Subject: a dancing costume doll for the coast shops

We supply souvenir shops along the North Sea coast. They ask for a wind-up doll in the local Sunday costume that dances on the counter and sells itself. Please design one: white lace bonnet and neck frill, fringed shawl closed with a brass-coloured stud, dark dress with a blue band at the hem, lace apron, white stockings, black shoes. Nothing but stockings and shoes may show under the skirt.

She is wound with a loose key and starts when it is let go. One wind should give at least 15 seconds of dancing, turning on the spot on a smooth table and straying no more than 100 mm. She must also stand on a shelf that slopes 5 degrees. Customers will pose her arms, which should stay as set while she dances, and stay on under a 50 N pull straight out from the shoulder. People wind until it stops and then a bit more, so allow for 0.5 N m on the key.

She is packed in a clear oval tube that we buy in: 93.5 by 58.5 mm outside, 0.5 mm wall, 185 mm high inside. We need its clear lid too, with a red cord to lift it by and a red seal on a thread. Doll, key and lid together should stay under 110 g for the post. Our shops are damp in winter.

We plan 50,000 a year, and she should leave our works for no more than 9 euros without the tube. We are toy makers with our own moulding and press shops. Our moulding tools open straight, without slides, and our sewing room can sew a seam but cannot gather cloth.

## Design

The tube sets the scale. It is 92.5 by 57.5 mm inside, so a hem about 80 mm wide leaves about 6 mm a side, and a doll of about 166 mm leaves space under the lid for the cord's knots. A figure of that height has a waist that takes a body 34 mm wide and 27 mm deep. Everything that makes her dance has to go in there.

**What turns her**

The obvious drive is a wheel or turntable under her feet. It would show below the hem, which the customer rules out, and it would need a shaft down a leg about 10 mm thick and a slipping clutch for when somebody holds her. I shake her instead. An unbalanced weight spins on an upright shaft inside the body. She stands on three small pips, tips from one to the next and slides round. There is no output shaft, and holding her harms nothing.

The weight is a zinc half disc of 10 mm radius and 3.6 mm height, about 3.9 g with its centre 3.9 mm off the shaft. At 2,900 rpm (304 rad/s) it pushes with 3.9 × 3.9 × 304² / 10⁶ = 1.4 N, against a doll that weighs about 0.8 N. I carry the torso down to 33 mm above the table, hidden by the skirt, so the weight runs at 39 mm, well below the centre of gravity, and rocks her as well as pushing her.

**A train for 15 seconds**

Fifteen seconds at such speeds takes several hundred turns of the weight. The spring that fits is a ribbon 6 by 0.2 mm in a cup of 9.45 mm radius, and it gives 5.4 turns. Two steps of 5 would give 135 turns, under 3 seconds at 2,900 rpm. So there is a third step, a crown wheel of 4.8, which also turns the drive upright. That makes 1 to 120 and about 650 turns.

Wound solid, the ribbon works at about 1,440 MPa, so it gives 1,440 × 6 × 0.2² / 6 = 58 N mm. Half run down it gives 36. I expect 0.6 of the torque to arrive: 36 / 120 × 0.6 = 0.18 N mm at the weight, where I estimate a need of 0.17 on a rough table. This is the thinnest margin in the doll.

The price decides the gears. Stamped brass wheels need separate pinions and staking. Moulded ones come out with pinion, hub and teeth in one shot. They are module 0.4, with PA6 running on acetal. The ratchet is handled the same way: one acetal plate with three bending pawls, pressed on a square of the arbor, replaces separate clicks, springs and rivets. It works in 24 teeth moulded into the main wheel, so the key flies back 15 degrees at most.

Two galvanised plates, 0.5 mm thick and 14 mm apart, carry the train. Headed steel pillars and axles are riveted in. The back plate has two bent tabs for the upright shaft, drilled in line after bending, because holes pierced in the flat would not line up to the shaft's 0.05 mm of play. The shaft is 1.2 mm stainless wire with the weight cast round its end. The arbor is turned from free-cutting steel, with a 2.5 mm square for the key.

The spring's outer end is a loop round a pillar, closed by a bought tubular rivet, and that loop is the stop in winding. At 0.5 N m on the key, with the coil tight at about 7.3 mm radius, the ribbon pulls 500 / 7.3 = 68 N. The rivet sees half of that, 34 N on 0.98 mm², or 35 MPa. The arbor's square is at 500 / (0.208 × 2.5³) = 154 MPa in shear. The neck of the key's bow, 4.6 by 1.5 mm, is at about 180 MPa and is the most heavily loaded section of the three.

**Body, arms and feet**

The body, head, arms and legs are moulded in HIPS, which cements well. The shells are 1.2 mm thick, which keeps the mass down. Straight-opening tools shape them. Head, torso and legs are half shells parted at the middle plane. The hexagons that key the legs have their corners on the parting, and the arms' hooks lie flat in the arms' own. The left leg's front half is also the right leg's back half, so two leg mouldings do the work of four.

The motor is glued to ribs of both torso halves, because any play would swallow the shaking. Neck and hips are cemented for the same reason.

For the arms I weigh a stiff friction pin against stringing. A pin's grip fades as plastic wears, while a rubber loop takes up the wear. The loop pulls both roots home with about 3 N, so friction is 3 × 0.3 × 4 = about 4 N mm. An arm of 2 g held level needs about 0.4, and the rest is there for shaking and the twist of the cord. A flange inside the torso takes a real pull: 50 N on the 5.6 mm spigot is 2 MPa. A rib above the motor keeps the rubber out of the gears.

The shoes are die-cast zinc, because mass is most useful at the floor. The left has two pips and the right one, so all three bear however the legs are set. They are 0.3 mm high. If she leans back, both heels are down after 0.3 mm over the 6 mm from pip to heel edge, about 3 degrees.

**A dress without gathering**

A gathered cotton skirt is out, since the sewing room can't make it. Felt can be steamed over a block with the folds already in it, and it doesn't fray when trimmed. The skirt and hem band are 1 mm felt, the bodice and sleeves 0.5 mm. The bonnet is blocked too. Ruffle, frill, apron lace, edging, fringe and hair are bought by the metre, the gathered trims ready gathered. The brass stud pins shawl and bodice into a boss in the chest.

The key is a stamped bow brazed into a headed barrel. Its socket has a funnel, which finds the arbor through a 6 mm hole in her back. The lid is clear polystyrene and the seal die-cut card. There is no wiring; the only strings are the arm rubber, the lid's cord and the seal's thread.

**Putting her together**

The spring goes into its cup and the arbor is turned until the hook drops in. The cup, wheels and shaft go on the back plate, the bearings are oiled, the front plate is riveted on and the run is timed. Motor, legs and sleeved arms are laid in the torso back, the rubber is hooked on, the head goes in and the front is cemented. Then come bodice, skirt, shoes, shawl, stud and bonnet. The body can't be opened again, so that timed run is the last chance to reject a motor.

**Against the letter**

- Dance of 15 s: to be tested. 650 turns at a mean of 1,900 rpm is about 20 s. On a rough table the weight's 0.17 N mm takes 34 at the spring, so I expect the turning to stop just past half the wind and leave only a buzz. A stronger spring for such counters has to be worked out.
- Starting when the key is let go: met, as nothing latches the train.
- Straying under 100 mm: to be tested; I estimate about 40 mm.
- Shelf at 5 degrees: to be tested. I estimate 6 with both arms back, the worst pose.
- Arm pull of 50 N, straight out: met, with 2 MPa in the spigot and about 3 on the flange's seat, where HIPS yields at about 20. The same pull taken sideways at the hand has a lever of about 35 mm: 50 × 35 / 17 is about 100 MPa in bending, and would break the spigot. The brief doesn't ask for that pull; to take it, the spigot would have to be about 10 mm thick.
- Arms staying as set: to be tested, with 4 N mm of friction.
- Key at 0.5 N m: to be tested. Arbor (154 of about 250 MPa) and rivet (34 of 270 N) hold, but the bow's neck sees about 180 MPa in shear, near what C45 stands after the heat of brazing, and the key's socket has only 0.66 mm of steel at its corners. A bow of 2 mm sheet would bring the neck to about 107 MPa; the corners are still to be calculated.
- Only stockings and shoes showing: met, with the hem 13 mm above the table.
- Tube: met, with the raised arm turned down for packing. Skirt and apron take about 80 by 52 mm of 92.5 by 57.5, and she stands 166 mm high in 185.
- Lid and cord: met. The lid is 94 by 59 mm inside at its narrowest, over the tube's 93.5 by 58.5, and the cord's 5.2 mm knots can't pass its 3.6 mm holes. The seal has no hole for its thread, which must be glued to the card.
- Under 110 g: met. I budget 83 g, and adding up the pieces gives about 92 g.
- Damp: to be tested. Plates, pillars and arbor are zinc-coated, the upright shaft is stainless and the nylon wheels have room to swell, but the mainspring has only blacking and the key is bare steel. The spring must be oiled, and the key plated after brazing.
- 9 euros: not costed. Moulded gears, shared leg tools, the one-piece ratchet and trims by the metre all serve it, but materials, bought parts and labour must be added up before release.

design.py (build123d, millimetres) builds the pieces and their assembly, and ends with product, the parts list, where each made piece names the folder of its shop programs. Its other words: bodies: what moves as one, the first standing still; joins: how the copies of a body hold; joints: a tree, each at 0 in the pose drawn; holds_by: the pair that keeps a setting, or hand, or load; couples: gears, screws, belts and cables; springs: their two ends; cables: drawn only; order: each copy with the way it comes from, and how far; show: about six seconds of the product at work; beside: lies by the product; bends: pressed aside as the other moves; yearly: how many are made in a year; spec: the ratings, loads, sizes and flows of such a product; tolerances: datums, sizes and fits that matter, by piece. Part 1 of 2:

FILE: design.py
"""Key-wound dancing doll in folk costume, standing, with its key and the lid of its case beside it."""
import functools
import math
from bisect import bisect
from itertools import groupby

from build123d import *


# ---- Mouldings
WALL = 1.2
DRAFT = 1.0
SEAT_PLAY, SHOULDER_PLAY = 0.05, 0.12    # a side, in cemented seats and round the arms' spigots
PIN_D, PIN_LENGTH = 1.2, 1.8    # pins that line up two half shells
RIB = 1

# ---- Torso; it reaches far down under the skirt, to carry the weight low. Rows: height, x of the middle, half width, half depth, fullness
TORSO = [(33, 0, 15.5, 11, 2.6), (38, 0, 16.6, 12.7, 2.6), (46, 0, 17, 13.5, 2.6), (97, 0, 17, 13.5, 2.6), (104, 0, 16.8, 12.6, 2.6),
         (108, 0, 16.2, 11.3, 2.6), (111, 0, 14, 9.5, 2.4), (113, 0, 10.5, 8, 2.2), (115, 0, 7.2, 7, 2)]
HIP_Z, COLLAR_Z = TORSO[0][0], TORSO[-1][0]
SHOULDER_X, SHOULDER_Z, SHOULDER_R = 18, 106, 5
SEAT_RIBS_Z, TAB_RIB_Z, LUG_WIDTH, PIN_X = (58.5, 92.5), 43.5, 2.8, 14.2
KEYHOLE_D, HIP_FLOOR, BOND_GAP = 6, 1.8, 0.1    # the gap before the front plate lets the halves close
MOTOR_ROOM = 0.4    # over the plates, so that the motor drops in between the ledges and the upper rib

# ---- Head. Rows: height, half width, depth of the face, depth of the back
NECK_R = 5.5
NECK_FLANGE_R, NECK_FLANGE_Z = 6.4, (112.6, 113.7)    # trapped between the torso's collar and a rib
NECK_RIB_FROM = 1.8                                   # the rib stops short of the parting, clear of the stubs of the head's gates
HEAD = [(113, NECK_R, NECK_R, NECK_R), (116, NECK_R, NECK_R, NECK_R), (119, 5.8, 6, 5.8), (121, 7.2, 9, 6.8), (123, 9.4, 11.6, 8.5), (127, 12, 13, 11.8),
        (131, 13.2, 13.4, 13.6), (136, 13.6, 13.5, 14.8), (142, 13.6, 13.7, 15.2), (148, 12.6, 12.8, 14.2), (153, 10, 10.2, 11.4), (156.5, 6, 6.1, 6.8), (158, 2.2, 2.2, 2.5)]
HEAD_FULL = 2.2
EYE_X, EYE_Z, MOUTH_Z, NOSE_Z = 5.8, 136, 128.4, 132
EYE, IRIS_R, IRIS_DEPTH = (3.1, 1.0, 1.7), 1.3, 0.45
LIPS = [(0.8, 0.5, (1.6, 0.9, 0.7)), (-0.8, 0.5, (1.6, 0.9, 0.7)), (0, -0.55, (1.8, 0.95, 0.85))]
# Modelling of the face: x, z, spread across, spread up, rise; each stands on both sides
FEATURES = [(7, 130, 4.4, 4, 1.5), (EYE_X, EYE_Z + 0.3, 3.8, 2.5, -0.9), (5.5, 140.4, 4.5, 1.8, 0.3), (0, 123.8, 3.6, 2.2, 0.55), (0, MOUTH_Z, 3.6, 2.2, 0.35),
            (0, NOSE_Z + 0.4, 2, 1.6, 0.8), (0, 135, 1.6, 3, 0.22), (1.7, NOSE_Z - 0.3, 1.0, 0.9, 0.5)]
HEAD_PINS_Z = 145    # where the hair hides the sink of their lugs

# ---- Left arm, hanging, from the shoulder face. Rows: z, x of the middle, half width, half depth
ARM = [(4.6, 5.2, 1.2, 1.1), (3.6, 5.3, 2.9, 2.7), (1.5, 5.5, 4, 3.9), (-2, 6, 4.2, 4.2), (-14, 9, 3.9, 3.9), (-22, 11, 3.8, 3.2), (-27, 12.2, 3.5, 2.3),
       (-30.5, 13, 3, 2), (-33, 13.7, 3.6, 1.8), (-35, 14, 3.8, 1.5), (-36, 14, 3.2, 0.7)]
ARM_BEND = [(-41, 2), (-39.5, -0.4), (-38, -2.1), (-36, -3.3), (-34, -3.5), (-31, -2.7), (-26, -1.1), (-20, -0.1), (-16, 0), (8, 0)]    # z, y of the middle
FINGERS = [(11.3, -39), (13.1, -39.6), (14.9, -39.2), (16.7, -38.2)]    # x, z of the tip
FINGER_R, KNUCKLE_Z = 1.0, -33.6
THUMB = [(-30.8, 12, 0.8), (-32.2, 10.9, 1.4), (-34, 9.6, 1.25), (-35.6, 8.8, 1.05), (-36.4, 8.5, 0.4)]    # z, x, radius
ROOT_R, ROOT_LENGTH, SPIGOT_R, SPIGOT_LENGTH = 4.8, 4, 2.8, 3.4
SPIGOT_FLANGE_R, SPIGOT_FLANGE, SHOULDER_FLOAT = 3.8, 1.2, 0.2     # trapped in the torso, it takes a pull on the arm
HOOK_X, HOOK_BAR, HOOK_THICK, HOOK_THROAT = -9.5, 2.4, 2.8, 1.8    # the bar that the elastic lies round
HOOK_BACK, HOOK_LIP, HOOK_DRAFT = 2.7, 1.8, 8                      # the deep back bears the elastic's 3 N at under 4 MPa
ELASTIC_D, ELASTIC_R = 1.2, 2.2                                    # the cord as stretched, and its bend round the bar
ARM_CORE, ARM_CORE_WIDTH, ARM_CORE_FLOOR = [(5.8, 1), (10.8, -21)], 4, 1.7    # x, z of its ends
RIGHT_ARM_ANGLE, LEFT_ARM_ANGLE = 143, 27

# ---- Legs and shoes. Leg rows as for the torso, from the ankle's axis
FOOT_X, HIP_X = 11.5, 8.5
LEG = [(2, 0, 5.2, 5.8, 2), (8, 0, 5.3, 5.9, 2), (13, -0.1, 5.4, 5.6, 2), (23, -1.3, 6.2, 6.3, 2), (HIP_Z, HIP_X - FOOT_X, 6.6, 6.8, 2)]
PEG_R, PEG_BORE_R, PEG_FLANGE_R, PEG_FLANGE = 4.1, 2.3, 4.9, 1.2    # a hexagon, to its corners, that keys the leg
PEG_TOP = HIP_Z + HIP_FLOOR + 0.1
LEG_PINS_Z = (4.6, 28)
ANKLE_KEY, ANKLE_PAD = (2, 1.5), 3                                  # width and height of the key inside each ankle, width of the pads that the leg stands on
# The doll stands on three pips, so all of them bear however the legs are set; the soles catch her if she leans. x, y from the ankle
PIPS, PIP_HEIGHT, PIP_D, PIP_TIP_D = {1: [(-4, -6.8), (-4, 6)], -1: [(2, -0.4)]}, 0.3, 2.2, 0.8
# Shoe rows: height, y of the toe, y of the heel
SHOE = [(PIP_HEIGHT, -13.7, 11.9, 6.5), (0.9, -14.1, 12.2, 6.85), (1.6, -14.3, 12.3, 7), (3, -13.9, 11.7, 6.9), (4.6, -12.6, 10.4, 6.75), (5.6, -10.6, 9.2, 6.6), (6.1, -8, 8.2, 6.45)]
SHOE_PARTING, SHOE_FILLET, TOE_CORE, TOE_CORE_Y = SHOE[2][0], 0.35, (7.6, 4), -9.3

# ---- Motor. Its own z runs from the front of the doll to the back, its y is up.
# Moulded involute gears, PA6 on acetal, step up 5 x 5 x 4.8 = 120. No tip bears on a pinion below its base circle, and each mesh has a contact ratio of 1.4
MODULE, PRESSURE_ANGLE, SHIFT, BACKLASH = 0.4, 20, 0.45, 0.05    # backlash: off each tooth
WHEEL_TEETH, CROWN_TEETH, PINION_TEETH = 50, 48, 10
STEP_UP, CROWN_STEP_UP = WHEEL_TEETH / PINION_TEETH, CROWN_TEETH / PINION_TEETH
RATIO = STEP_UP ** 2 * CROWN_STEP_UP
CENTRES = MODULE * (WHEEL_TEETH + PINION_TEETH) / 2
PINION_R, WHEEL_R = (1.6, 2.5), (9.3, 10.25)    # root, tip
ARBOR_Z = 88
SECOND_Z, CROWN_Z = ARBOR_Z - CENTRES, ARBOR_Z - 2 * CENTRES
PLATE, PLATE_Y, PLATE_HALF, PLATE_TOP, PLATE_BOTTOM, PLATE_CORNER = 0.5, 7, 12, 99.7, 52.5, 2
PLATE_WINDOW_X, PLATE_WINDOW_WIDTH, FRONT_WINDOW_Z, BACK_WINDOW_Z = 6, 6, (61, 90), (61, 77)    # for the oiler, and to see the train run
PIVOT_D, PIVOT_PLAY, HUB_PLAY, END_PLAY, PIVOT_END, POINT = 1.5, 0.1, 0.12, 0.1, 8.4, 0.5
SHOULDER_Y = PLATE_Y - END_PLAY
PILLARS = [(s * 9.1, z) for z in (ARBOR_Z + 8.7, PLATE_BOTTOM + 3) for s in (1, -1)]
PILLAR_D, RIVET_D, RIVET_HOLE, RIVET_HEAD_D, RIVET_HEAD = 2.5, 1.6, 1.7, 2.4, 0.5
AXLE_SHOULDER_Y = -0.4
UPPER_TAB_Z, LOWER_TAB_Z, TAB_REACH, TAB_R = 52.2, 41.2, 2.4, 0.5
UPPER_TAB_HALF, LOWER_TAB_HALF, TAB_RELIEF, WINDOW_TOP, WINDOW_DEPTH = 2.4, 6.5, 0.8, UPPER_TAB_Z + 1.1, 5
MAIN_WHEEL_Y, MAIN_WEB, MAIN_HUB_R, MAIN_HUB = (-3.4, -0.4), 0.95, 3.8, 0.25
SECOND_WHEEL_Y, SECOND_PINION_Y = (-5.6, -4.1), (-4.1, AXLE_SHOULDER_Y - END_PLAY)
CROWN_PINION_Y, CROWN_DISC_Y, CROWN_TEETH_R, CROWN_TIP_Y = (-6.1, -2), (2.6, 3.6), (9.5, 10.4), 1.76    # as it runs, with its hub thrust against the back plate
BOSS_R, CROWN_SLEEVE_R, CROWN_HUB_R = 1.55, 2.6, 2.2
GATE_WIDTH, GATE_DEPTH, MAIN_GATE_FROM = 1.4, 0.5, 2.7    # a notch in the hubs of the main and the second wheel keeps the gate's stub under the face that runs
WIRE_D, WIRE_PLAY, PINION_GRIP = 1.2, 0.05, 0.07
WIRE_BAND, PINION_BORE_BAND = [-0.022, 0], [-0.03, 0.032]    # the pinion is tight on every wire
WEIGHT_PINION_Z = (UPPER_TAB_Z + 0.4, UPPER_TAB_Z + 3.4)
# 4 g with its centre 3.9 mm off the shaft: 1 to 2 N at 2400 to 3400 rpm, which slides the doll's 0.8 N round on her pips
WEIGHT_R, WEIGHT_HUB_R, WEIGHT_HEIGHT, WEIGHT_FILLET, WEIGHT_FLOAT = 10, 2.4, 3.6, 1.2, 0.4
WEIGHT_Z = LOWER_TAB_Z - WEIGHT_FLOAT - WEIGHT_HEIGHT
CORE_D, CORE_Y, GROOVE, GROOVE_FLOOR, GROOVE_MOUTH = 6, -0.1, 1, 2.05, (2.2, 1.2)    # the mouth's width and length
JOURNAL_D, WHEEL_SEAT_D, ARBOR_NOSE_D, ARBOR_CONE = 3.4, 4, 2.4, 0.8
SQUARE, SQUARE_FROM, SQUARE_TO = 2.5, 8, 13.2
RATCHET_Y, RATCHET_SQUARE, RATCHET_GRIP = (-3.4, -1.4), 3, 0.08
RATCHET_TEETH, RATCHET_R = 24, (7.8, 8.2)    # crest and root of the teeth in the main wheel
PAWLS, PAWL_THICK, PAWL_OFFSET, PAWL_ROOT, PAWL_HEEL, PAWL_GAP, PAWL_PLAY = 3, 0.8, 5.6, -3, 1.6, 1.3, 0.03
# The ribbon gives 58 N mm wound solid, and 36 half run down. It is hardened in a spiral that opens outward, so that its turns have the same strain when wound solid
SPRING, SPRING_WIDTH, SPRING_Y, SPRING_HOOK_R, SPRING_TURNS, SPRING_STRAIN, SPRING_TORQUE = 0.2, 6, 3.85, 0.4, 5.4, 0.007, 36
SPRING_EYE = [3.15, 3.79]    # the first turn holds the hook in the arbor
SPRING_COILS = SPRING_EYE + [4.15 + 0.28 * k for k in range(8)] + [6.73 + 0.12 * k for k in range(22)]    # radius of each half turn, run down
LOOP_R, LOOP_CLOSE, LOOP_BEND_R, LOOP_TAIL, LOOP_LAP = PILLAR_D / 2 + SPRING / 2 + 0.03, 45, 1, 3.2, SPRING + 0.01
LOOP_RIVET_D, LOOP_RIVET_HOLE, LOOP_RIVET_HEAD_D, LOOP_RIVET_WALL = 1.5, 1.6, 2.5, 0.25    # tubular rivet DIN 7340
CUP_R, CUP_WALL, CUP_FLOOR_Y, CUP_LOBE_R, CUP_PLAY = 9.45, 0.95, (CORE_Y, 0.75), 2, 0.2

# ---- Costume. The dress is felt, which keeps its shape and doesn't fray. Its gathers and darts are blocked in, and the sleeves turn with the arms
CLOTH, FELT, LACE, EASE = 0.5, 1, 0.3, 0.05
BODICE_LAP, SLEEVE_LAP, LAP_ROOM = 3, 2, CLOTH + 0.03    # seams: one panel laps over the other
WAIST_Z, BODICE_BOTTOM, BODICE_TOP = 83, 78, 114.4
ARMHOLE_X, EYELET_Y = 18.15, 14.6    # the gap for the key ends in a raised eyelet
SLEEVE = [(-27.5, 11.7, 5.3, 4.1), (-21, 10.9, 6.3, 4.5), (-11, 9.2, 6, 5.5), (0, 7.4, 6.1, 5.9), (3.6, 7.1, 5.7, 5.3), (5.8, 7, 4, 3.6), (6.7, 7, 1.8, 1.6)]
SLEEVE_START = 0.25
# Skirt rows: height, half width, half depth, fullness, depth of the gathers, depth of the front pleat
SKIRT = [(8, 40, 23.6, 2.1, 2.6, 13), (20, 39.2, 22.6, 2.1, 2.4, 11), (35, 37.6, 20.8, 2.1, 2.1, 6), (52, 35.2, 18.5, 2.1, 1.8, 1.5), (64, 32, 16.9, 2.1, 1.4, 0), (72, 27.6, 15.7, 2.2, 1, 0),
         (76.5, 23.4, 14.9, 2.35, 0.5, 0), (80, 19.6, 14.4, 2.55, 0.1, 0), (WAIST_Z, 18.2, 14.15, 2.6, 0, 0), (87, 18.1, 14.15, 2.6, 0, 0)]
GATHERS, HEM_Z, BAND_Z = 13, 21, (13, 40)
# The apron's folds run from a point above the waist to these points at its hem: x, y
APRON_APEX, APRON_HEM, APRON_TOP, APRON_FOLD_R = (0, 5.3, 200), 22, 82.5, 4
APRON_FOLDS = [(-46, -10), (-37, -18), (-29, -19.8), (-22, -24.8), (-14, -24.2), (-7, -27.8), (0, -26), (7, -27.8), (14, -24.2), (22, -24.8), (29, -19.8), (37, -18), (46, -10)]
# Seam of the scalloped edging, from the middle of the hem up one side: x, z
APRON_SEAM = [(0, 28.5), (10, 28.8), (21, 30), (28, 34), (30.4, 42), (28.8, 55), (25.4, 69), (20.8, 79.6)]
EDGING_DEPTH, EDGING_LAP, SCALLOPS = (6.6, 3.6), 0.15, 23    # depth at the hem and at the waist; the share of it that laps the lace
# The weave of the lace as openwork: net between the motifs, ribs in the leaves, eyelets in the flowers
NET_SLANT, NET_PITCH, NET_SLOT, NET_MESH, NET_MARGIN, NET_TOP = 100, 1.3, 0.7, 5, 1.6, 79
LEAVES = [((3.5, 75), (7, 55), 3.4), ((8.5, 65.5), (19, 69), 3.2), ((19.5, 69), (15.5, 50.5), 2.8), ((2, 69), (-0.5, 50), 1.8), ((-18, 52), (-11, 34), 3.4), ((-2.5, 50), (-7.5, 31), 2.6),
          ((-22.5, 37), (-10, 30), 2.6), ((-25, 67), (-17.5, 65), 3), ((-27, 50), (-18.5, 57), 2.2), ((-16, 50), (-2, 53), 0.7), ((-2, 50), (8, 55), 0.9), ((15.5, 52), (13, 46), 0.8)]    # stalk, tip, half width
FLOWERS = [((-8.5, 63), 10), ((12, 39.5), 10.5), ((-6, 76.5), 7)]    # middle, radius
PETALS = 9
SHAWL_Y, SHAWL_TOP, SHAWL_WAIST, SHAWL_TAIL = 14.1, COLLAR_Z + EASE, 86, 96    # its underside
SHAWL_FOLDS, SHAWL_HALF, SHAWL_NECK_HALF, SHAWL_TAIL_HALF = {-1: 10, 1: 7}, 12.5, 5.9, 2.5    # radius of the front and the back fold
SHAWL_V_Z, SHAWL_V_TOP, SHAWL_WIDE_Z, SHAWL_SLIT = 100.5, 111.5, 103.5, 0.2
STUD_Z, STUD_R, STUD_HEIGHT, STUD_RIM = 97, 4, 3, 0.5
STUD_SHANK_D, STUD_SHANK, STUD_GRIP, STUD_BOSS_R = 2, 6.4, 0.03, 2    # its knurled shank pins the shawl and the bodice to a boss in the chest
# Fringe, one side: its heading and the tips of its threads, from the waist over the shoulder to the back
FRINGE = [(1, -15.3, 87.5, 1, -18.4, 79.5), (2.6, -15.3, 90, 10, -18.2, 80.5), (4.4, -15.3, 93, 17.5, -17.6, 84), (6.2, -15.3, 96.5, 21.5, -17, 91.5), (8.4, -15.3, 100, 26, -16.4, 98),
          (10.8, -15.2, 104.5, 28.5, -16.4, 106), (12, -14, 109.8, 28, -17.6, 112.5), (12.2, -11, 113.7, 25.5, -19.4, 119)]
FRINGE_BACK = [(12.2, -11, 113.7, 20.5, -13, 120), (12.2, -6.5, 116, 19.5, -7, 119.5), (12.2, 0, 116.2, 21, 0, 119), (12.2, 7.5, 116.2, 25, 8, 117.5), (12.2, 13.6, 113.2, 26, 13, 112),
               (11.4, 15.2, 105.5, 23, 14, 101), (6.5, 15.3, 99.5, 14, 15.8, 91), (1, 15.3, 96.6, 4.8, 16, 92.5)]
HEADING_D, THREAD, THREADS = 1.3, 0.6, (44, 40)
HAIR_AT, HAIR_TILT, HAIR_BODY, HAIR_WAVE = (0, -2, 137.8), 54, 1.2, 0.4
HAIR_EDGE, HAIR_STRAND, HAIR_STRANDS, HAIR_CROWN = 0.25, 2.4, 16, 80    # thickness at the hairline; degrees a strand, and how many show
HAIRLINE = [(0, 2), (10, -3), (30, -7), (60, -6), (100, -6), (140, -3), (180, 0)]    # degrees round the head from the parting, and back from the forehead
BONNET_AT, BONNET_TILT, BONNET_PUFF = (0, 3, 141), 67, 2.4
RUFFLE_WIDTH, RUFFLE_SPAN, SCALLOP_WIDTH, SMALL_SCALLOP, LACE_HEADING_D = 8, 140, 6.4, 5, 1
BRIM_EDGE = [(16.2, -4, 125), (17.2, -6, 133), (17.2, -8, 142), (14.8, -10.4, 151), (8.4, -12.2, 157), (0, -12.6, 159.4)]    # one side, from the jaw up
# The ends of the ruffle curl in over the temples: heading and free edge
RIGHT_CURL = [(-18, -1, 146, -23, -5, 149), (-17, -10, 149.5, -20.5, -12.5, 153), (-13.4, -14, 150, -13.5, -17, 153.6), (-11, -14.8, 148.4, -7.6, -17.4, 149.6), (-11.6, -14.8, 146.4, -9.4, -17.4, 143.2),
              (-14.6, -13.2, 145.8, -15.6, -16, 142.4), (-18.4, -10, 146, -21, -12, 142)]
LEFT_CURL = [(18.5, -1, 148, 21, -3, 142), (16.5, -9, 149.5, 18, -11.5, 143), (11, -13.6, 149, 11, -16, 142.5), (5, -15.4, 147.5, 3, -17.4, 142)]
FRILL_Z, FRILL_R, FRILL_SAG = 116.2, (15.4, 9.5), 4.4    # reach in front and behind; it hangs forward under the chin

# ---- Key, lid and seal
KEY_D, KEY_BARREL, KEY_SOCKET, KEY_SOCKET_DEPTH, KEY_SHEET, KEY_TONGUE = 5, 20, 2.6, 6, 1.5, 3
KEY_BEAD_R, KEY_BEAD_Z, KEY_MOUTH_D = 2.85, 1.8, 4.2    # the bead where the barrel meets the bow
KEY_SLOT, KEY_LEAN = KEY_SHEET + 0.05, 7.1    # it lies on the bead and the bow's edge
KEY_BOW = [(2.3, 0), (3.6, -1.2), (7.4, -2.8), (11, -6), (12, -10.5), (9.6, -14.4), (5.4, -15), (0, -13), (-6, -14.2), (-10.6, -12.6), (-12.2, -8.5), (-10.4, -4.6), (-6.4, -2.4), (-3.6, -1.2), (-2.3, 0)]
KEY_HOLE_D, KEY_HOLE_AT = 4.5, (6, -9.4)
LID_A, LID_B, LID_HEIGHT, LID_WALL, LID_RING_R, CORD_HOLE_X = 48.5, 31, 15, 1, 7, 23.5
CORD_D, CORD_BEND_R = 3, 1.9
CORD = [(-26.6, -11), (-29.2, -21.5), (-26.6, -28.2), (-21, -30), (-17, -26.6), (-18.6, -21), (-22.6, -16.4), (-22.4, -10.6), (-15.7, -4.6), (0, -0.3), (12, 1.8)]
SEAL_D, SEAL_LOBES, SEAL_SHEET = 19, 10, 0.5
KEY_AT, KEY_ANGLE, LID_AT, LID_ANGLE, SEAL_AT = (-60, -6, 0), -10, (86, 16, 0), 40, (68, -45, 0)


# ---- Shapes that several pieces share
def even(rows, count, span=None):
    """Rows at even steps on curves through the given ones that never overshoot. Steps are measured in the first span columns."""
    steps = [math.dist(a[:span], b[:span]) for a, b in zip(rows, rows[1:])]
    rates = [[(v - u) / h for u, v in zip(a, b)] for a, b, h in zip(rows, rows[1:], steps)]
    slopes = [rates[0], *([2 * p * q / (p + q) if p * q > 0 else 0 for p, q in zip(a, b)] for a, b in zip(rates, rates[1:])), rates[-1]]
    out = []
    for i in range(count):
        s, k = i * sum(steps) / (count - 1), 0
        while k < len(steps) - 1 and s > steps[k]:
            s, k = s - steps[k], k + 1
        t, h = s / steps[k], steps[k]
        out.append(tuple((1 + 2 * t) * (1 - t) ** 2 * a + t * (1 - t) ** 2 * h * p + t * t * (3 - 2 * t) * b + t * t * (t - 1) * h * q
                         for a, b, p, q in zip(rows[k], rows[k + 1], slopes[k], slopes[k + 1])))
    return out


@functools.cache
def fine(rows):
    return even(sorted(rows), 400, 1)


def row_at(rows, z):
    """The row at height z."""
    table = fine(tuple(rows))
    k = min(max(bisect(table, (z,)), 1), len(table) - 1)
    t = (z - table[k - 1][0]) / (table[k][0] - table[k - 1][0])
    return tuple(u + t * (v - u) for u, v in zip(table[k - 1], table[k]))


def polar(r, degrees):
    return r * math.cos(math.radians(degrees)), r * math.sin(math.radians(degrees))


def oval(a, b, n, degrees):
    """A point of an oval of fullness n (2 is an ellipse)."""
    c, s = polar(1, degrees)
    r = (abs(c) ** n + abs(s) ** n) ** (-1 / n)
    return a * r * c, b * r * s


def curve(points, closed=False):
    return Edge.make_spline([Vector(p) for p in points], periodic=closed, parameters=list(range(len(points) + closed)))


def rings(sections):
    """A smooth solid through closed rings of points."""
    return Solid.make_loft([Wire([curve(ring, True)]) for ring in sections])


def inset(rows, wall):
    """Rows (z, x, half width, half depth, ...) that lie a wall further in."""
    out = []
    for k, (z, x, a, b, *rest) in enumerate(rows):
        p, q = rows[max(k - 1, 0)], rows[min(k + 1, len(rows) - 1)]
        da, db = ((q[i] - p[i]) / (q[0] - p[0]) for i in (2, 3))
        dz = wall * math.sin((math.atan(da) + math.atan(db)) / 2)
        out.append((z + dz, x, a + da * dz - wall * math.hypot(1, da), b + db * dz - wall * math.hypot(1, db), *rest))
    return out


def half_body(rows, side, past, points=16, relief=None, lap=0):
    """The front (side -1) or back half of a body along z, with draft toward that side. It runs past the parting plane y = 0, and straight on by lap."""
    lean, wires = math.tan(math.radians(DRAFT)), []
    for k, (z, x, a, b, n) in enumerate(rows):
        ring, place = [], lambda u, v: (x + u, side * v, z + lean * v * (1 - 2 * k / (len(rows) - 1)))
        for i in range(points + 1):
            u, v = oval(a, b + past, n, 180 * i / points)
            u *= 1 - lean * v / (a + b) * 2
            ring.append(place(u, v - past + (relief(u, z) * min(v / 6, 1) if relief else 0)))
        corners = [ring[-1], *(place(u, -past - lap) for u in (-a, a) if lap), ring[0]]
        wires.append(Wire([curve(ring), *(Edge.make_line(p, q) for p, q in zip(corners, corners[1:]))]))
    return Solid.make_loft(wires)


def room_rows(rows, wall, count, low, high):
    """Rows of the room inside a shell, from low to high."""
    inner = inset(even(rows, 60, 4), wall)
    inner = [r for k, r in enumerate(inner) if all(r[0] > p[0] + 0.02 for p in inner[:k])]
    return even([row_at(inner, low), *(r for r in inner if low + 0.3 < r[0] < high - 0.1), row_at(inner, high)], count, 4)


def keep_side(side):
    split(bisect_by=Plane.XZ, keep=Keep.TOP if side < 0 else Keep.BOTTOM)


def drafted_block(x, z, side, start, depth=16):
    """A rib or lug that covers the spans x and z at the distance start from the parting, and thickens toward the shell."""
    grow, sections = depth * math.tan(math.radians(0.6)), []
    for y, g in ((start, 0), (start + depth, grow)):
        corners = [(min(x) - g, z[0] - g), (max(x) + g, z[0] - g), (max(x) + g, z[1] + g), (min(x) - g, z[1] + g)]
        sections.append(Wire.make_polygon([(u, side * y, v) for u, v in corners]))
    return Solid.make_loft(sections, ruled=True)


def slab(x, y, z):
    return Solid.make_box(x[1] - x[0], y[1] - y[0], z[1] - z[0], Plane((x[0], y[0], z[0])))


def rod(start, end, r, end_r=None):
    way = Vector(end) - Vector(start)
    plane = Plane(origin=start, z_dir=way)
    return Solid.make_cone(r, end_r, way.length, plane) if end_r else Solid.make_cylinder(r, way.length, plane)


def pins_or_sockets(places, side):
    """Pins on the back half, sockets in the front half."""
    if side > 0:
        add([rod((x, 0.5, z), (x, -PIN_LENGTH, z), PIN_D / 2, PIN_D / 2 - 0.06) for x, z in places])
    else:
        add([rod((x, 0.5, z), (x, -PIN_LENGTH - 0.3, z), PIN_D / 2 + 0.06, PIN_D / 2) for x, z in places], mode=Mode.SUBTRACT)


def ellipsoid(at, sizes):
    """Half sizes along x, y and z; the poles lie on x."""
    a, b, c = sizes
    turns = [math.radians(t) for t in range(-80, 81, 20)]
    return Pos(at) * Solid.make_loft([Wire([Edge.make_ellipse(b * math.cos(t), c * math.cos(t), Plane.YZ.offset(a * math.sin(t)))]) for t in turns])


def turned(profile):
    """Revolves the points (radius, z) about z."""
    with BuildSketch(Plane.XZ) as section:
        Polygon(*profile, align=None)
    return Solid.revolve(section.sketch.face(), 360, Axis.Z)


def rounded_face(corners):
    """A polygon through corners (x, y, radius)."""
    with BuildSketch() as outline:
        Polygon(*(c[:2] for c in corners), align=None)
        for x, y, r in corners:
            if r:
                fillet(outline.vertices().sort_by_distance((x, y, 0))[0], r)
    return outline.sketch


def peg(x, low, high, grow=0):
    """The hexagon that keys a leg in the torso. Its corners lie on the parting."""
    with BuildSketch(Plane((x, 0, low))) as section:
        RegularPolygon(PEG_R + grow / math.cos(math.radians(30)), 6)
    return Solid.extrude(section.sketch.face(), (0, 0, high - low))


def strip(start, heading, moves, thickness):
    """The section of a bent strip. Moves along its middle: (length,) straight, or (degrees, radius) to the left (+) or right (-)."""
    at, sides = Vector(start), ([], [])
    beside = lambda p, angle, o: p + Vector(polar(o, angle + 90))
    offsets = (thickness / 2, -thickness / 2)
    ends = [Edge.make_line(*(beside(at, heading, o) for o in offsets))]
    for move in moves:
        if len(move) == 1:
            to = at + Vector(polar(move[0], heading))
            for edges, o in zip(sides, offsets):
                edges.append(Edge.make_line(beside(at, heading, o), beside(to, heading, o)))
        else:
            r = math.copysign(move[1], move[0])
            centre = beside(at, heading, r)
            for edges, o in zip(sides, offsets):
                edges.append(Edge.make_three_point_arc(*(beside(centre, heading + move[0] * f, o - r) for f in (0, 0.5, 1))))
            heading += move[0]
            to = beside(centre, heading, -r)
        at = to
    ends.append(Edge.make_line(*(beside(at, heading, o) for o in offsets)))
    return Face(Wire([ends[0], *sides[0], ends[1], *sides[1][::-1]]))


# ---- Torso
def torso_room(side, wall):
    return half_body(room_rows(TORSO, wall, 30, HIP_Z + HIP_FLOOR - WALL + wall, COLLAR_Z - wall), side, 1)


def torso_half(side):
    seat = PLATE_Y + PLATE + (BOND_GAP if side < 0 else 0)
    bearing, stud_end = SHOULDER_X - SPIGOT_LENGTH + SHOULDER_FLOAT - 0.05, STUD_SHANK - SHAWL_Y - CLOTH
    with BuildPart() as fittings:
        for z in SEAT_RIBS_Z:    # ribs that the motor's plates are glued to, lugs that hold them sideways
            add(drafted_block((-18, 18), (z - RIB / 2, z + RIB / 2), side, seat))
            add([drafted_block((s * (PLATE_HALF + 0.15), s * 18), (z - LUG_WIDTH / 2, z + LUG_WIDTH / 2), side, 0) for s in (1, -1)])
        add(drafted_block((-18, 18), (PLATE_TOP + MOTOR_ROOM, PLATE_TOP + MOTOR_ROOM + RIB), side, 0.2))    # keeps the elastic out of the gears
        add(drafted_block((-18, 18), (NECK_FLANGE_Z[0] - 0.1 - RIB, NECK_FLANGE_Z[0] - 0.1), side, NECK_RIB_FROM))    # the neck stands on it
        add([drafted_block((s * bearing, s * 20), (SHOULDER_Z - SHOULDER_R + 0.4, SHOULDER_Z + SHOULDER_R), side, 0) for s in (1, -1)])    # the arms' flanges bear on these
        if side > 0:    # ledges under the back plate, and a rib behind its lower tab
            add([drafted_block((s * 7, s * 18), (PLATE_BOTTOM - RIB - 0.05, PLATE_BOTTOM - 0.05), side, PLATE_Y - 1) for s in (1, -1)])
            add(drafted_block((-18, 18), (TAB_RIB_Z - RIB / 2, TAB_RIB_Z + RIB / 2), side, seat))
        else:    # boss for the stud
            add(rod((0, stud_end, STUD_Z), (0, -15, STUD_Z), STUD_BOSS_R, STUD_BOSS_R + 0.1))
    with BuildPart() as room:
        add(torso_room(side, WALL))
        add(fittings.part, mode=Mode.SUBTRACT)
    with BuildPart() as half:
        add(half_body(even(TORSO, 36, 4), side, 0.5))
        add(rod((-SHOULDER_X, 0, SHOULDER_Z), (SHOULDER_X, 0, SHOULDER_Z), SHOULDER_R))
        add(room.part, mode=Mode.SUBTRACT)
        keep_side(side)
        add(rod((-20, 0, SHOULDER_Z), (20, 0, SHOULDER_Z), SPIGOT_R + SHOULDER_PLAY), mode=Mode.SUBTRACT)
        add(rod((-bearing - 0.05, 0, SHOULDER_Z), (bearing + 0.05, 0, SHOULDER_Z), SPIGOT_FLANGE_R + 0.25), mode=Mode.SUBTRACT)
        add([peg(s * HIP_X, HIP_Z - 1, PEG_TOP + 0.5, SEAT_PLAY) for s in (1, -1)], mode=Mode.SUBTRACT)
        add(rod((0, 0, NECK_FLANGE_Z[1] - 0.5), (0, 0, COLLAR_Z + 1), NECK_R + SEAT_PLAY + 0.03), mode=Mode.SUBTRACT)
        add(rod((0, 0, NECK_FLANGE_Z[0]), (0, 0, NECK_FLANGE_Z[1] + SEAT_PLAY), NECK_FLANGE_R + 2 * SEAT_PLAY), mode=Mode.SUBTRACT)
        if side > 0:
            add(rod((0, 10, ARBOR_Z), (0, 15, ARBOR_Z), KEYHOLE_D / 2), mode=Mode.SUBTRACT)
        else:
            add(rod((0, stud_end + 1, STUD_Z), (0, -15, STUD_Z), (STUD_SHANK_D - STUD_GRIP) / 2), mode=Mode.SUBTRACT)
        pins_or_sockets([(s * PIN_X, z) for z in SEAT_RIBS_Z for s in (1, -1)], side)
    return half.part


def make_torso_front():
    return torso_half(-1)


def make_torso_back():
    return torso_half(1)


# ---- Head
def head_rows(side):
    return [(z, 0, a, back if side > 0 else front, 2 + (HEAD_FULL - 2) * (121 < z < 155)) for z, a, front, back in HEAD]


def modelling(x, z, features=FEATURES):
    return sum(rise * math.exp(-((x - s * fx) / across) ** 2 - ((z - fz) / up) ** 2) for fx, fz, across, up, rise in features for s in (1, -1))


def on_face(x, z):
    _, _, a, b, n = row_at(head_rows(-1), z)
    return Vector(x, -b * (1 - abs(x / a) ** n) ** (1 / n) - modelling(x, z), z)


def head_room(side, wall):
    rows = room_rows(head_rows(side), wall, 36, HEAD[0][0] - 1, HEAD[-1][0] - wall - 0.1)
    return half_body(rows, side, 1, 28, functools.partial(modelling, features=FEATURES[:6]) if side < 0 else None)


def head_half(side):
    pins = [(s * (row_at(HEAD, HEAD_PINS_Z)[1] - 2.3), HEAD_PINS_Z) for s in (1, -1)]
    with BuildPart() as room:
        add(head_room(side, WALL))
        add([drafted_block((x - math.copysign(1.3, x), math.copysign(16, x)), (z - 1.3, z + 1.3), side, 0) for x, z in pins], mode=Mode.SUBTRACT)
    with BuildPart() as half:
        if side > 0:
            add(half_body(even(head_rows(side), 36, 4), side, 0.5))
        else:    # eyes and lips stand in relief
            add(half_body(even(head_rows(side), 72, 4), side, 0.5, 56, modelling))
            for s in (1, -1):
                eye = on_face(s * EYE_X, EYE_Z)
                add(Pos(eye + (0, 0.3, 0)) * Rot(0, 0, s * 14) * ellipsoid((0, 0, 0), EYE))
                add(rod(eye + (0, IRIS_DEPTH - 0.7, 0), eye + (0, -2, 0), IRIS_R - 0.15, IRIS_R + 0.15), mode=Mode.SUBTRACT)
            add([ellipsoid(on_face(x, MOUTH_Z + z) + (0, 0.25, 0), sizes) for x, z, sizes in LIPS])
        low, high = NECK_FLANGE_Z
        add(turned([(0, low), (NECK_R - WALL, low), (NECK_FLANGE_R, low + 0.04), (NECK_FLANGE_R, high - 0.02), (0, high + 0.08)]))
        add(room.part, mode=Mode.SUBTRACT)
        keep_side(side)
        pins_or_sockets(pins, side)
    return half.part


def make_face_shell():
    return head_half(-1)


def make_head_back():
    return head_half(1)


# ---- Arms
def limb(rows, count):
    """A solid through rows (z, x, half width, half depth) that follows the arm's bend."""
    sections = []
    for z, x, a, b in even(rows, count):
        y = row_at(ARM_BEND, z)[1]
        sections.append([(x + u, y + v, z) for u, v in (oval(a, b, 2, t + 90) for t in range(0, 360, 30))])
    return rings(sections)


def arm_channel(hand, grow):
    """Outline of the channel that cores the upper arm from behind, under the sleeve."""
    (x0, z0), (x1, z1) = ARM_CORE
    with BuildSketch(Plane.XZ) as channel:
        SlotCenterPoint((hand * (x0 + x1) / 2, (z0 + z1) / 2), (hand * x0, z0), ARM_CORE_WIDTH + 2 * grow)
    return channel.sketch


def make_left_arm():
    with BuildPart() as arm:
        add(limb(ARM, 40))
        for x, tip in FINGERS:
            palm = x + (ARM[-1][1] - x) * 0.25
            add(limb([(KNUCKLE_Z + 0.8, palm, 0.6, 0.7), (KNUCKLE_Z - 1.4, x, FINGER_R, 1.3), (tip + 1, x, FINGER_R - 0.04, 1.25), (tip, x, 0.35, 0.45)], 12))
        add(limb([(z, x, r, r) for z, x, r in THUMB], 12))
        flange = -SPIGOT_LENGTH - SPIGOT_FLANGE
        root = [(0, flange), (SPIGOT_FLANGE_R, flange + 0.1), (SPIGOT_FLANGE_R, -SPIGOT_LENGTH - 0.1), (SPIGOT_R, -SPIGOT_LENGTH), (SPIGOT_R, 0), (ROOT_R, 0), (ROOT_R, 1.6), (2.6, ROOT_LENGTH), (0, ROOT_LENGTH)]
        add(Rot(0, 90, 0) * turned(root))
        far, near, throat = HOOK_X - HOOK_BAR / 2, HOOK_X + HOOK_BAR / 2, HOOK_THROAT / 2
        back, lip = throat + HOOK_BACK, -throat - HOOK_LIP
        hook = rounded_face([(flange + 0.8, back, 0), (far, back, 3), (far, lip, 1.5), (near + HOOK_LIP, lip, 0.6), (near + HOOK_LIP, -throat, 0.6), (near, -throat, 0.8), (near, throat, 0.8), (flange + 0.8, throat, 0)])
        extrude(Plane.XZ * hook, amount=HOOK_THICK / 2, both=True, taper=HOOK_DRAFT)
        extrude(Pos(0, -ARM_CORE_FLOOR, 0) * arm_channel(1, 0), amount=-8, taper=-2, mode=Mode.SUBTRACT)
    return arm.part


def make_right_arm():
    with BuildPart() as arm:
        add(mirror(make_left_arm(), about=Plane.YZ, mode=Mode.PRIVATE))
    return arm.part


def make_elastic():
    """A knotted loop of rubber cord, 25 mm round when free. Stretched to 48 mm round the two hooks it pulls with 3 N; the arms' pose twists it."""
    x, r = SHOULDER_X + HOOK_X, ELASTIC_R
    left, right = -LEFT_ARM_ANGLE, 180 - RIGHT_ARM_ANGLE
    twist = lambda u: (left + right) / 2 + (left - right) / 2 * math.sin(u / x * math.pi / 2)
    half = [(x * k / 10, *polar(r, twist(x * k / 10))) for k in range(-10, 10)]
    half += [(x + r * math.sin(math.radians(t)), *polar(r * math.cos(math.radians(t)), left)) for t in range(0, 180, 30)]
    half += [(x * k / 10, *polar(-r, twist(x * k / 10))) for k in range(10, -10, -1)]
    half += [(-x - r * math.sin(math.radians(t)), *polar(-r * math.cos(math.radians(t)), right)) for t in range(0, 180, 30)]
    loop = Edge.make_spline([Vector(p) for p in half[10:] + half[:10]])
    with BuildPart() as elastic:
        with BuildSketch(Plane(origin=loop @ 0, z_dir=loop % 0)):
            Circle(ELASTIC_D / 2)
        sweep(path=loop)
        with Locations((loop @ 0 + loop @ 1) / 2):    # knot
            Sphere(ELASTIC_D)
    return elastic.part


# ---- Legs: the left leg's front half is also the right leg's back half
def leg_room(side, wall):
    return half_body(room_rows(LEG, wall, 14, LEG[0][0] - 1, LEG[-1][0] - wall), side, 1)


def ankle_notch(grow):
    """On the inside of the ankle, for the key of the shoe."""
    (floor, _, a, _, _), (width, height) = LEG[0], ANKLE_KEY
    half = width / 2 + 0.15 + grow
    return slab((-a - 1, -a + 2 * WALL), (-half, half), (floor - 1, floor + height + 0.2 + grow))


def leg_half(side):
    hip, top = HIP_X - FOOT_X, PEG_TOP
    pins = [(row_at(LEG, z)[1] + s * (row_at(LEG, z)[2] - 2), z) for z, s in zip(LEG_PINS_Z, (1, -1))]
    with BuildPart() as room:
        add(leg_room(side, WALL))
        add([drafted_block((x - s * 1.3, s * 12), (z - 1.3, z + 1.3), side, 0) for (x, z), s in zip(pins, (1, -1))], mode=Mode.SUBTRACT)
    with BuildPart() as half:
        add(half_body(even(LEG, 14, 4), side, 0.5))
        add(peg(hip, HIP_Z - 1, top + 0.5))
        add(Pos(hip, 0, 0) * turned([(0, top), (PEG_FLANGE_R, top + 0.1), (PEG_FLANGE_R, top + PEG_FLANGE - 0.03), (0, top + PEG_FLANGE + 0.03)]))
        add(room.part, mode=Mode.SUBTRACT)
        add(rod((hip, 0, HIP_Z - 3), (hip, 0, top + 3), PEG_BORE_R), mode=Mode.SUBTRACT)
        add(ankle_notch(0), mode=Mode.SUBTRACT)
        keep_side(side)
        pins_or_sockets(pins, side)
    return half.part


def make_leg_socket_half():
    return leg_half(-1)


def make_leg_pin_half():
    return leg_half(1)


def shoe_ring(z, toe, heel, half):
    return [(u * (1 - 0.05 * max(v, 0) / 12), (toe + heel) / 2 + v, z) for u, v in (oval(half, (heel - toe) / 2, 2.7, t + 90) for t in range(0, 360, 15))]


def shoe(hand):
    """Zinc, to bring the doll's weight low. hand: 1 for the left, -1 for the right."""
    floor, _, a, b, _ = LEG[0]
    with BuildPart() as socket:    # of the ankle, with room under it for the cement
        for z, play in ((floor - SHOE_FILLET, SEAT_PLAY), (floor + 6, SEAT_PLAY + 0.12)):
            with BuildSketch(Plane.XY.offset(z)):
                Ellipse(a + play, b + play)
        loft()
        fillet(socket.edges().sort_by(Axis.Z)[0], SHOE_FILLET)
        with BuildSketch(Plane.XY.offset(floor)):    # pads that the leg stands on
            with Locations((0, b), (0, -b)):
                RectangleRounded(ANKLE_PAD, ANKLE_PAD, 0.5)
        extrude(amount=-1, taper=-45, mode=Mode.SUBTRACT)
        with BuildSketch(Plane.XY.offset(floor + ANKLE_KEY[1])):    # key, so that it goes on toe forward only
            with Locations((-hand * a, 0)):
                RectangleRounded(ANKLE_PAD, ANKLE_KEY[0], 0.5)
        extrude(amount=-ANKLE_KEY[1] - 1, taper=-4, mode=Mode.SUBTRACT)
    with BuildPart() as casting:
        add(rings([shoe_ring(*row) for row in even(SHOE, 14)]))
        add(socket.part, mode=Mode.SUBTRACT)
        with BuildPart(mode=Mode.SUBTRACT) as hollow:    # the toe is cored from below
            with BuildSketch():
                with Locations((0, TOE_CORE_Y)):
                    SlotOverall(*TOE_CORE)
            extrude(amount=3.2, taper=8)
            fillet(hollow.edges().group_by(Axis.Z)[-1], 2 * SHOE_FILLET)
        with Locations(*PIPS[hand]):
            Cone(PIP_TIP_D / 2, PIP_D / 2, PIP_HEIGHT, align=(Align.CENTER, Align.CENTER, Align.MIN))
    return casting.part


def make_shoe():
    return shoe(1)


def make_right_shoe():
    return shoe(-1)


# ---- Motor
def tooth_half(teeth, r):
    """Half the angle that a pinion's or wheel's tooth takes at the radius r, in radians."""
    pitch, pressure = MODULE * teeth / 2, math.radians(PRESSURE_ANGLE)
    involute = lambda a: math.tan(a) - a
    thick = MODULE * (math.pi / 2 + 2 * (SHIFT if teeth == PINION_TEETH else -SHIFT) * math.tan(pressure)) - BACKLASH
    return thick / (2 * pitch) + involute(pressure) - involute(math.acos(min(pitch * math.cos(pressure) / r, 1)))


def gear(teeth, span, turn):
    """Teeth from one depth to another: radial up to the base circle, involute beyond. The first tooth lies at the angle turn."""
    (root, tip), base = PINION_R if teeth == PINION_TEETH else WHEEL_R, MODULE * teeth / 2 * math.cos(math.radians(PRESSURE_ANGLE))
    at = lambda k, s, r: polar(r, turn + 360 * k / teeth + s * math.degrees(tooth_half(teeth, r)))
    radii, edges = (base, base + 0.4 * (tip - base), tip), []
    for k in range(teeth):
        edges += [Edge.make_line(at(k, -1, root), at(k, -1, base)), Edge.make_three_point_arc(*(at(k, -1, r) for r in radii)), Edge.make_line(at(k, -1, tip), at(k, 1, tip)),
                  Edge.make_three_point_arc(*(at(k, 1, r) for r in radii[::-1])), Edge.make_line(at(k, 1, base), at(k, 1, root)), Edge.make_line(at(k, 1, root), at(k + 1, -1, root))]
    return Solid.extrude(Pos(0, 0, span[0]) * Face(Wire(edges)), (0, 0, span[1] - span[0]))


def plate_holes(side):
    """(x, height, diameter) of the holes in the front (-1) or back plate."""
    arbor, axle = (JOURNAL_D + PIVOT_PLAY, RIVET_HOLE) if side > 0 else (PIVOT_D + PIVOT_PLAY, PIVOT_D + PIVOT_PLAY)
    return [(0, ARBOR_Z, arbor), *((0, z, axle) for z in (SECOND_Z, CROWN_Z)), *((x, z, RIVET_HOLE) for x, z in PILLARS)]


def plate_windows(side):
    """(x, lowest height, highest height) of the slots in a plate."""
    return [(s * PLATE_WINDOW_X, *(BACK_WINDOW_Z if side > 0 else FRONT_WINDOW_Z)) for s in (1, -1)]


def plate_face(side):
    with BuildSketch() as plate:
        with Locations((0, (PLATE_TOP + PLATE_BOTTOM) / 2)):
            RectangleRounded(2 * PLATE_HALF, PLATE_TOP - PLATE_BOTTOM, PLATE_CORNER)
        for x, z, d in plate_holes(side):
            with Locations((x, z)):
                Circle(d / 2, mode=Mode.SUBTRACT)
        for x, low, high in plate_windows(side):
            with Locations((x, (low + high) / 2)):
                SlotOverall(high - low, PLATE_WINDOW_WIDTH, rotation=90, mode=Mode.SUBTRACT)
    return plate.sketch


def make_front_plate():
    with BuildPart() as plate:
        extrude(Pos(0, 0, -PLATE_Y - PLATE) * plate_face(-1), amount=PLATE)
    return plate.part


def make_back_plate():
    """Two tabs carry the upright shaft; the upper one is cut out of the lower one's leg. Their holes are drilled in line, from the face that the crown wheel runs against."""
    middle, bend = PLATE_Y + PLATE / 2, TAB_R + PLATE / 2
    across = Plane(origin=(0, 0, 0), x_dir=(0, 1, 0), z_dir=(1, 0, 0))
    tab = lambda start, level: across * strip((start, middle), 180, [(start - level - bend,), (90, bend), (TAB_REACH + middle - bend,)], PLATE)
    with BuildPart() as plate:
        extrude(Pos(0, 0, PLATE_Y) * plate_face(1), amount=PLATE)
        extrude(tab(PLATE_BOTTOM + 1, LOWER_TAB_Z + PLATE / 2), amount=LOWER_TAB_HALF, both=True)
        with BuildSketch(Plane.XY.offset(WINDOW_DEPTH)):
            with Locations((0, WINDOW_TOP)):
                Rectangle(2 * (UPPER_TAB_HALF + TAB_RELIEF), WINDOW_TOP, align=(Align.CENTER, Align.MAX))
        extrude(amount=PLATE_Y, mode=Mode.SUBTRACT)
        extrude(tab(WINDOW_TOP + 1, UPPER_TAB_Z - PLATE / 2), amount=UPPER_TAB_HALF, both=True)
        add(rod((0, LOWER_TAB_Z - 1, 0), (0, UPPER_TAB_Z + 1, 0), (WIRE_D + WIRE_PLAY) / 2), mode=Mode.SUBTRACT)
    return plate.part

def pillar_end(riveted):
    """(radius, z) of the shoulder and the tail: riveted over, or as headed, with a point and the same volume."""
    r, face, narrow = RIVET_D / 2, PLATE_Y + PLATE, 1 - 2 * POINT / RIVET_D
    shoulder = [(PILLAR_D / 2, PLATE_Y - 0.1), (PILLAR_D / 2 - 0.1, PLATE_Y), (r, PLATE_Y)]
    if riveted:
        return [*shoulder, (r, face), (RIVET_HEAD_D / 2, face), (RIVET_HEAD_D / 2, face + RIVET_HEAD), (0, face + RIVET_HEAD)]
    end = face + RIVET_HEAD * (RIVET_HEAD_D / RIVET_D) ** 2 + POINT * (1 - (1 + narrow + narrow ** 2) / 3)
    return [*shoulder, (r, end - POINT), (r - POINT, end), (0, end)]


def pillar_profile(riveted):
    return [(r, -z) for r, z in pillar_end(riveted)[::-1]] + pillar_end(riveted)


def axle_profile(riveted):
    r = PIVOT_D / 2
    return [(0, -PIVOT_END), (r - POINT, -PIVOT_END), (r, POINT - PIVOT_END), (r, AXLE_SHOULDER_Y), (PILLAR_D / 2 - 0.1, AXLE_SHOULDER_Y), (PILLAR_D / 2, AXLE_SHOULDER_Y + 0.1), *pillar_end(riveted)]


def make_pillar():
    with BuildPart() as pillar:
        add(turned(pillar_profile(True)))
    return pillar.part


def make_axle():
    """Riveted into the back plate, so that it stands while the wheel and the front plate go over its point."""
    with BuildPart() as axle:
        add(turned(axle_profile(True)))
    return axle.part


def make_loop_rivet():
    """Its head lies on the ribbon, and its end is rolled over the tail."""
    r, head, wall, grip = LOOP_RIVET_D / 2, LOOP_RIVET_HEAD_D / 2, LOOP_RIVET_WALL, SPRING + LOOP_LAP
    with BuildPart() as rivet:
        add(turned([(r - wall, -wall), (head, -wall), (head, 0), (r, 0), (r, grip), (head, grip), (head, grip + wall), (r - wall, grip + wall)]))
    return rivet.part


def arbor_profile():
    """(radius, z) from the front pivot to the key's end. A cone leads into each step, and into both squares."""
    pivot, nose, seat, core, journal = (d / 2 for d in (PIVOT_D, ARBOR_NOSE_D, WHEEL_SEAT_D, CORE_D, JOURNAL_D))
    square = RATCHET_Y[0] + 0.2
    return [(0, -PIVOT_END), (pivot - POINT, -PIVOT_END), (pivot, POINT - PIVOT_END), (pivot, -SHOULDER_Y), (nose, -SHOULDER_Y), (nose, square - ARBOR_CONE), (seat, square),
            (seat, CORE_Y), (core - 0.3, CORE_Y), (core, CORE_Y + 0.3), (core, SHOULDER_Y), (journal, SHOULDER_Y), (journal, SQUARE_TO - ARBOR_CONE), (journal - ARBOR_CONE, SQUARE_TO), (0, SQUARE_TO)]


def make_arbor():
    with BuildPart() as arbor:
        add(turned(arbor_profile()))
        with BuildSketch(Plane.XY.offset(SQUARE_FROM)):    # 2.5 mm square for a toy key
            Circle(CORE_D)
            Rectangle(SQUARE, SQUARE, mode=Mode.SUBTRACT)
        extrude(amount=SQUARE_TO, mode=Mode.SUBTRACT)
        with BuildSketch(Plane.XY.offset(RATCHET_Y[1])):    # square for the ratchet plate
            Circle(CORE_D)
            Rectangle(RATCHET_SQUARE, RATCHET_SQUARE, mode=Mode.SUBTRACT)
        extrude(amount=-PIVOT_END, mode=Mode.SUBTRACT)
        with BuildSketch(Plane.YZ.offset(GROOVE_FLOOR)):    # groove for the spring's hook, with a flared mouth
            side = [(GROOVE_MOUTH[0] / 2, CORE_Y), (GROOVE / 2, CORE_Y + GROOVE_MOUTH[1]), (GROOVE / 2, SHOULDER_Y)]
            Polygon(*side, *((-u, v) for u, v in side[::-1]), align=None)
        extrude(amount=CORE_D, mode=Mode.SUBTRACT)
    return arbor.part


def ratchet_room(play):
    """Inside the main wheel's ratchet teeth: each is a ramp that ends at a radial face. The first corner lies on a pawl's line."""
    crest, root = RATCHET_R
    first = math.degrees(math.asin(-PAWL_OFFSET / root) - play / root)
    return Face(Wire.make_polygon([polar(r - play, first + 360 * k / RATCHET_TEETH) for k in range(RATCHET_TEETH) for r in (root, crest)]))


def gate_notch(face, way, start=0):
    """From the radius start outward, in the end of a hub that looks up (way 1) or down."""
    return slab((start, MAIN_HUB_R + 0.2), (-GATE_WIDTH / 2, GATE_WIDTH / 2), sorted((face - way * GATE_DEPTH, face + way)))


def make_main_wheel():
    """It runs loose on the arbor, and holds the ratchet plate in a toothed recess."""
    front, back = MAIN_WHEEL_Y
    with BuildPart() as wheel:
        add(gear(WHEEL_TEETH, MAIN_WHEEL_Y, -90))
        add(rod((0, 0, back), (0, 0, back + MAIN_HUB), MAIN_HUB_R))
        extrude(Pos(0, 0, front) * ratchet_room(0), amount=back - MAIN_WEB - front, dir=(0, 0, 1), mode=Mode.SUBTRACT)
        add(rod((0, 0, front), (0, 0, PLATE_Y), (WHEEL_SEAT_D + HUB_PLAY) / 2), mode=Mode.SUBTRACT)
        add(gate_notch(back + MAIN_HUB, 1, MAIN_GATE_FROM), mode=Mode.SUBTRACT)
    return wheel.part


def make_ratchet_plate():
    """Three pawls bend 0.6 mm inward in winding, by 1% of strain, and push end on in running: 21 N each if the key is forced backward, against 67 that buckle them."""
    inner, outer, hub = (-PAWL_OFFSET + PAWL_THICK * f for f in (0.5, -0.5, 0.5 + PAWL_GAP / PAWL_THICK))
    point, heel = math.sqrt(RATCHET_R[1] ** 2 - PAWL_OFFSET ** 2), PAWL_ROOT - PAWL_HEEL
    third = [(heel, outer, 1), (point + PAWL_THICK / 2, outer, 0), (point - PAWL_THICK / 2, inner, 0), (PAWL_ROOT, inner, 0.6), (PAWL_ROOT, hub, 0.6), (point + 0.5, hub, 0.8)]
    with BuildPart() as plate:
        with BuildSketch(Plane.XY.offset(RATCHET_Y[0])):
            add(rounded_face([(*tuple(Vector(x, y).rotate(Axis.Z, 360 * k / PAWLS))[:2], r) for k in range(PAWLS) for x, y, r in third]))
            add(ratchet_room(PAWL_PLAY), mode=Mode.INTERSECT)
            RectangleRounded(RATCHET_SQUARE - RATCHET_GRIP, RATCHET_SQUARE - RATCHET_GRIP, 0.2, mode=Mode.SUBTRACT)
        extrude(amount=RATCHET_Y[1] - RATCHET_Y[0])
    return plate.part


def make_second_wheel():
    """Wheel and pinion in one."""
    with BuildPart() as wheel:
        add(gear(WHEEL_TEETH, SECOND_WHEEL_Y, -90))
        add(gear(PINION_TEETH, SECOND_PINION_Y, 90 + 180 / PINION_TEETH))
        add(rod((0, 0, -SHOULDER_Y), (0, 0, SECOND_WHEEL_Y[0]), BOSS_R + 0.2, BOSS_R + 0.4))
        add(rod((0, 0, -PLATE_Y), (0, 0, PLATE_Y), (PIVOT_D + HUB_PLAY) / 2), mode=Mode.SUBTRACT)
        add(gate_notch(-SHOULDER_Y, -1), mode=Mode.SUBTRACT)
    return wheel.part


def crown_tooth_section(r):
    """At each radius a crown tooth is the rack tooth that rolls there with the weight's pinion."""
    rolling = r / CROWN_STEP_UP
    slope = math.tan(math.acos(MODULE * CROWN_TEETH / 2 * math.cos(math.radians(PRESSURE_ANGLE)) / r))
    half = math.pi * r / CROWN_TEETH - rolling * tooth_half(PINION_TEETH, rolling) - BACKLASH
    side = [(half + slope * (y - rolling), y) for y in (CROWN_TIP_Y, CROWN_DISC_Y[0] + 0.1)]
    return Wire.make_polygon([(u, -r, y) for u, y in side] + [(-u, -r, y) for u, y in side[::-1]])


def make_crown_wheel():
    """Crown and pinion in one. It runs on both steps of its axle, and its teeth thrust it against the back plate; its front end is free, with room to swell and for the gate's stub."""
    (face, back), rim, front = CROWN_DISC_Y, CROWN_TEETH_R[1] + 0.05, CROWN_PINION_Y[0]
    small, large, step = (PIVOT_D + HUB_PLAY) / 2, (PILLAR_D + HUB_PLAY) / 2, AXLE_SHOULDER_Y - 3 * END_PLAY
    with BuildPart() as wheel:
        add(turned([(0, front), (BOSS_R, front), (BOSS_R, CROWN_PINION_Y[1]), (CROWN_SLEEVE_R, CROWN_PINION_Y[1]), (CROWN_SLEEVE_R + 0.1, face), (rim, face), (rim, back),
                    (CROWN_HUB_R + 0.1, back), (CROWN_HUB_R, PLATE_Y), (0, PLATE_Y)]))
        add(gear(PINION_TEETH, CROWN_PINION_Y, 90 + 180 / PINION_TEETH))
        with PolarLocations(0, CROWN_TEETH):
            add(Solid.make_loft([crown_tooth_section(r) for r in CROWN_TEETH_R], ruled=True))
        add(turned([(0, -PLATE_Y), (small, -PLATE_Y), (small, step - 0.3), (small + 0.3, step), (large, step), (large, PLATE_Y - 0.2), (large + 0.2, PLATE_Y), (0, PLATE_Y)]), mode=Mode.SUBTRACT)
    return wheel.part


def make_weight_pinion():
    """Pressed on the wire; its boss carries the weight on the upper tab."""
    r = (WIRE_D - PINION_GRIP) / 2
    with BuildPart() as pinion:
        add(gear(PINION_TEETH, WEIGHT_PINION_Z, 90 + 180 / PINION_TEETH))
        add(rod((0, 0, UPPER_TAB_Z), (0, 0, WEIGHT_PINION_Z[0]), BOSS_R - 0.3, BOSS_R))
        add(turned([(0, UPPER_TAB_Z), (r + 0.2, UPPER_TAB_Z), (r, UPPER_TAB_Z + 0.3), (r, WEIGHT_PINION_Z[1]), (0, WEIGHT_PINION_Z[1])]), mode=Mode.SUBTRACT)
    return pinion.part


def weight_shaft_profile():
    r, length = WIRE_D / 2, WEIGHT_PINION_Z[1] - WEIGHT_Z
    return [(0, 0), (r, 0), (r, length - 0.3), (r - 0.2, length), (0, length)]


def make_weight_shaft():
    """Hard-drawn wire, knurled where the weight is cast round it."""
    with BuildPart() as shaft:
        add(turned(weight_shaft_profile()))
    return shaft.part


def make_weight():
    """It shakes the doll round, and brakes the train in its bearings. It hangs under the lower tab, so it goes in on its shaft."""
    with BuildPart() as weight:
        with BuildSketch():
            Circle(WEIGHT_R)
            split(bisect_by=Plane.YZ)
            Circle(WEIGHT_HUB_R)
            fillet(vertices().filter_by(lambda v: abs(v.X) < 0.01), WEIGHT_FILLET)
        extrude(amount=WEIGHT_HEIGHT, taper=2 * DRAFT)
        add(rod((0, 0, -1), (0, 0, WEIGHT_HEIGHT + 1), WIRE_D / 2), mode=Mode.SUBTRACT)
    return weight.part


def spring_run():
    """Where the ribbon leaves the coil, the angle of that place, and the pillar that its straight run goes round."""
    centre = Vector(sum((b - a) * (-1) ** k for k, (a, b) in enumerate(zip(SPRING_COILS, SPRING_COILS[1:]))), 0)
    pillar = Vector(PILLARS[0][0], PILLARS[0][1] - ARBOR_Z)
    to = pillar - centre
    leave = math.degrees(math.atan2(to.Y, to.X) - math.acos((SPRING_COILS[-1] - LOOP_R) / to.length))
    return centre + Vector(polar(SPRING_COILS[-1], leave)), leave, pillar


def loop_sizes():
    """The slant of the loop's return, and how far before the pillar its rivet stands."""
    cos, sin = polar(1, LOOP_CLOSE)
    slant = (LOOP_R * (1 + cos) - LOOP_BEND_R * (1 - cos) - LOOP_LAP) / sin
    return slant, (LOOP_R + LOOP_BEND_R) * sin + slant * cos + LOOP_TAIL / 2


def loop_rivet_place():
    _, leave, pillar = spring_run()
    out, along = Vector(polar(1, leave)), Vector(polar(1, leave + 90))
    return Plane(origin=pillar + out * (LOOP_R + SPRING / 2) - along * loop_sizes()[1], x_dir=along, z_dir=-out).location
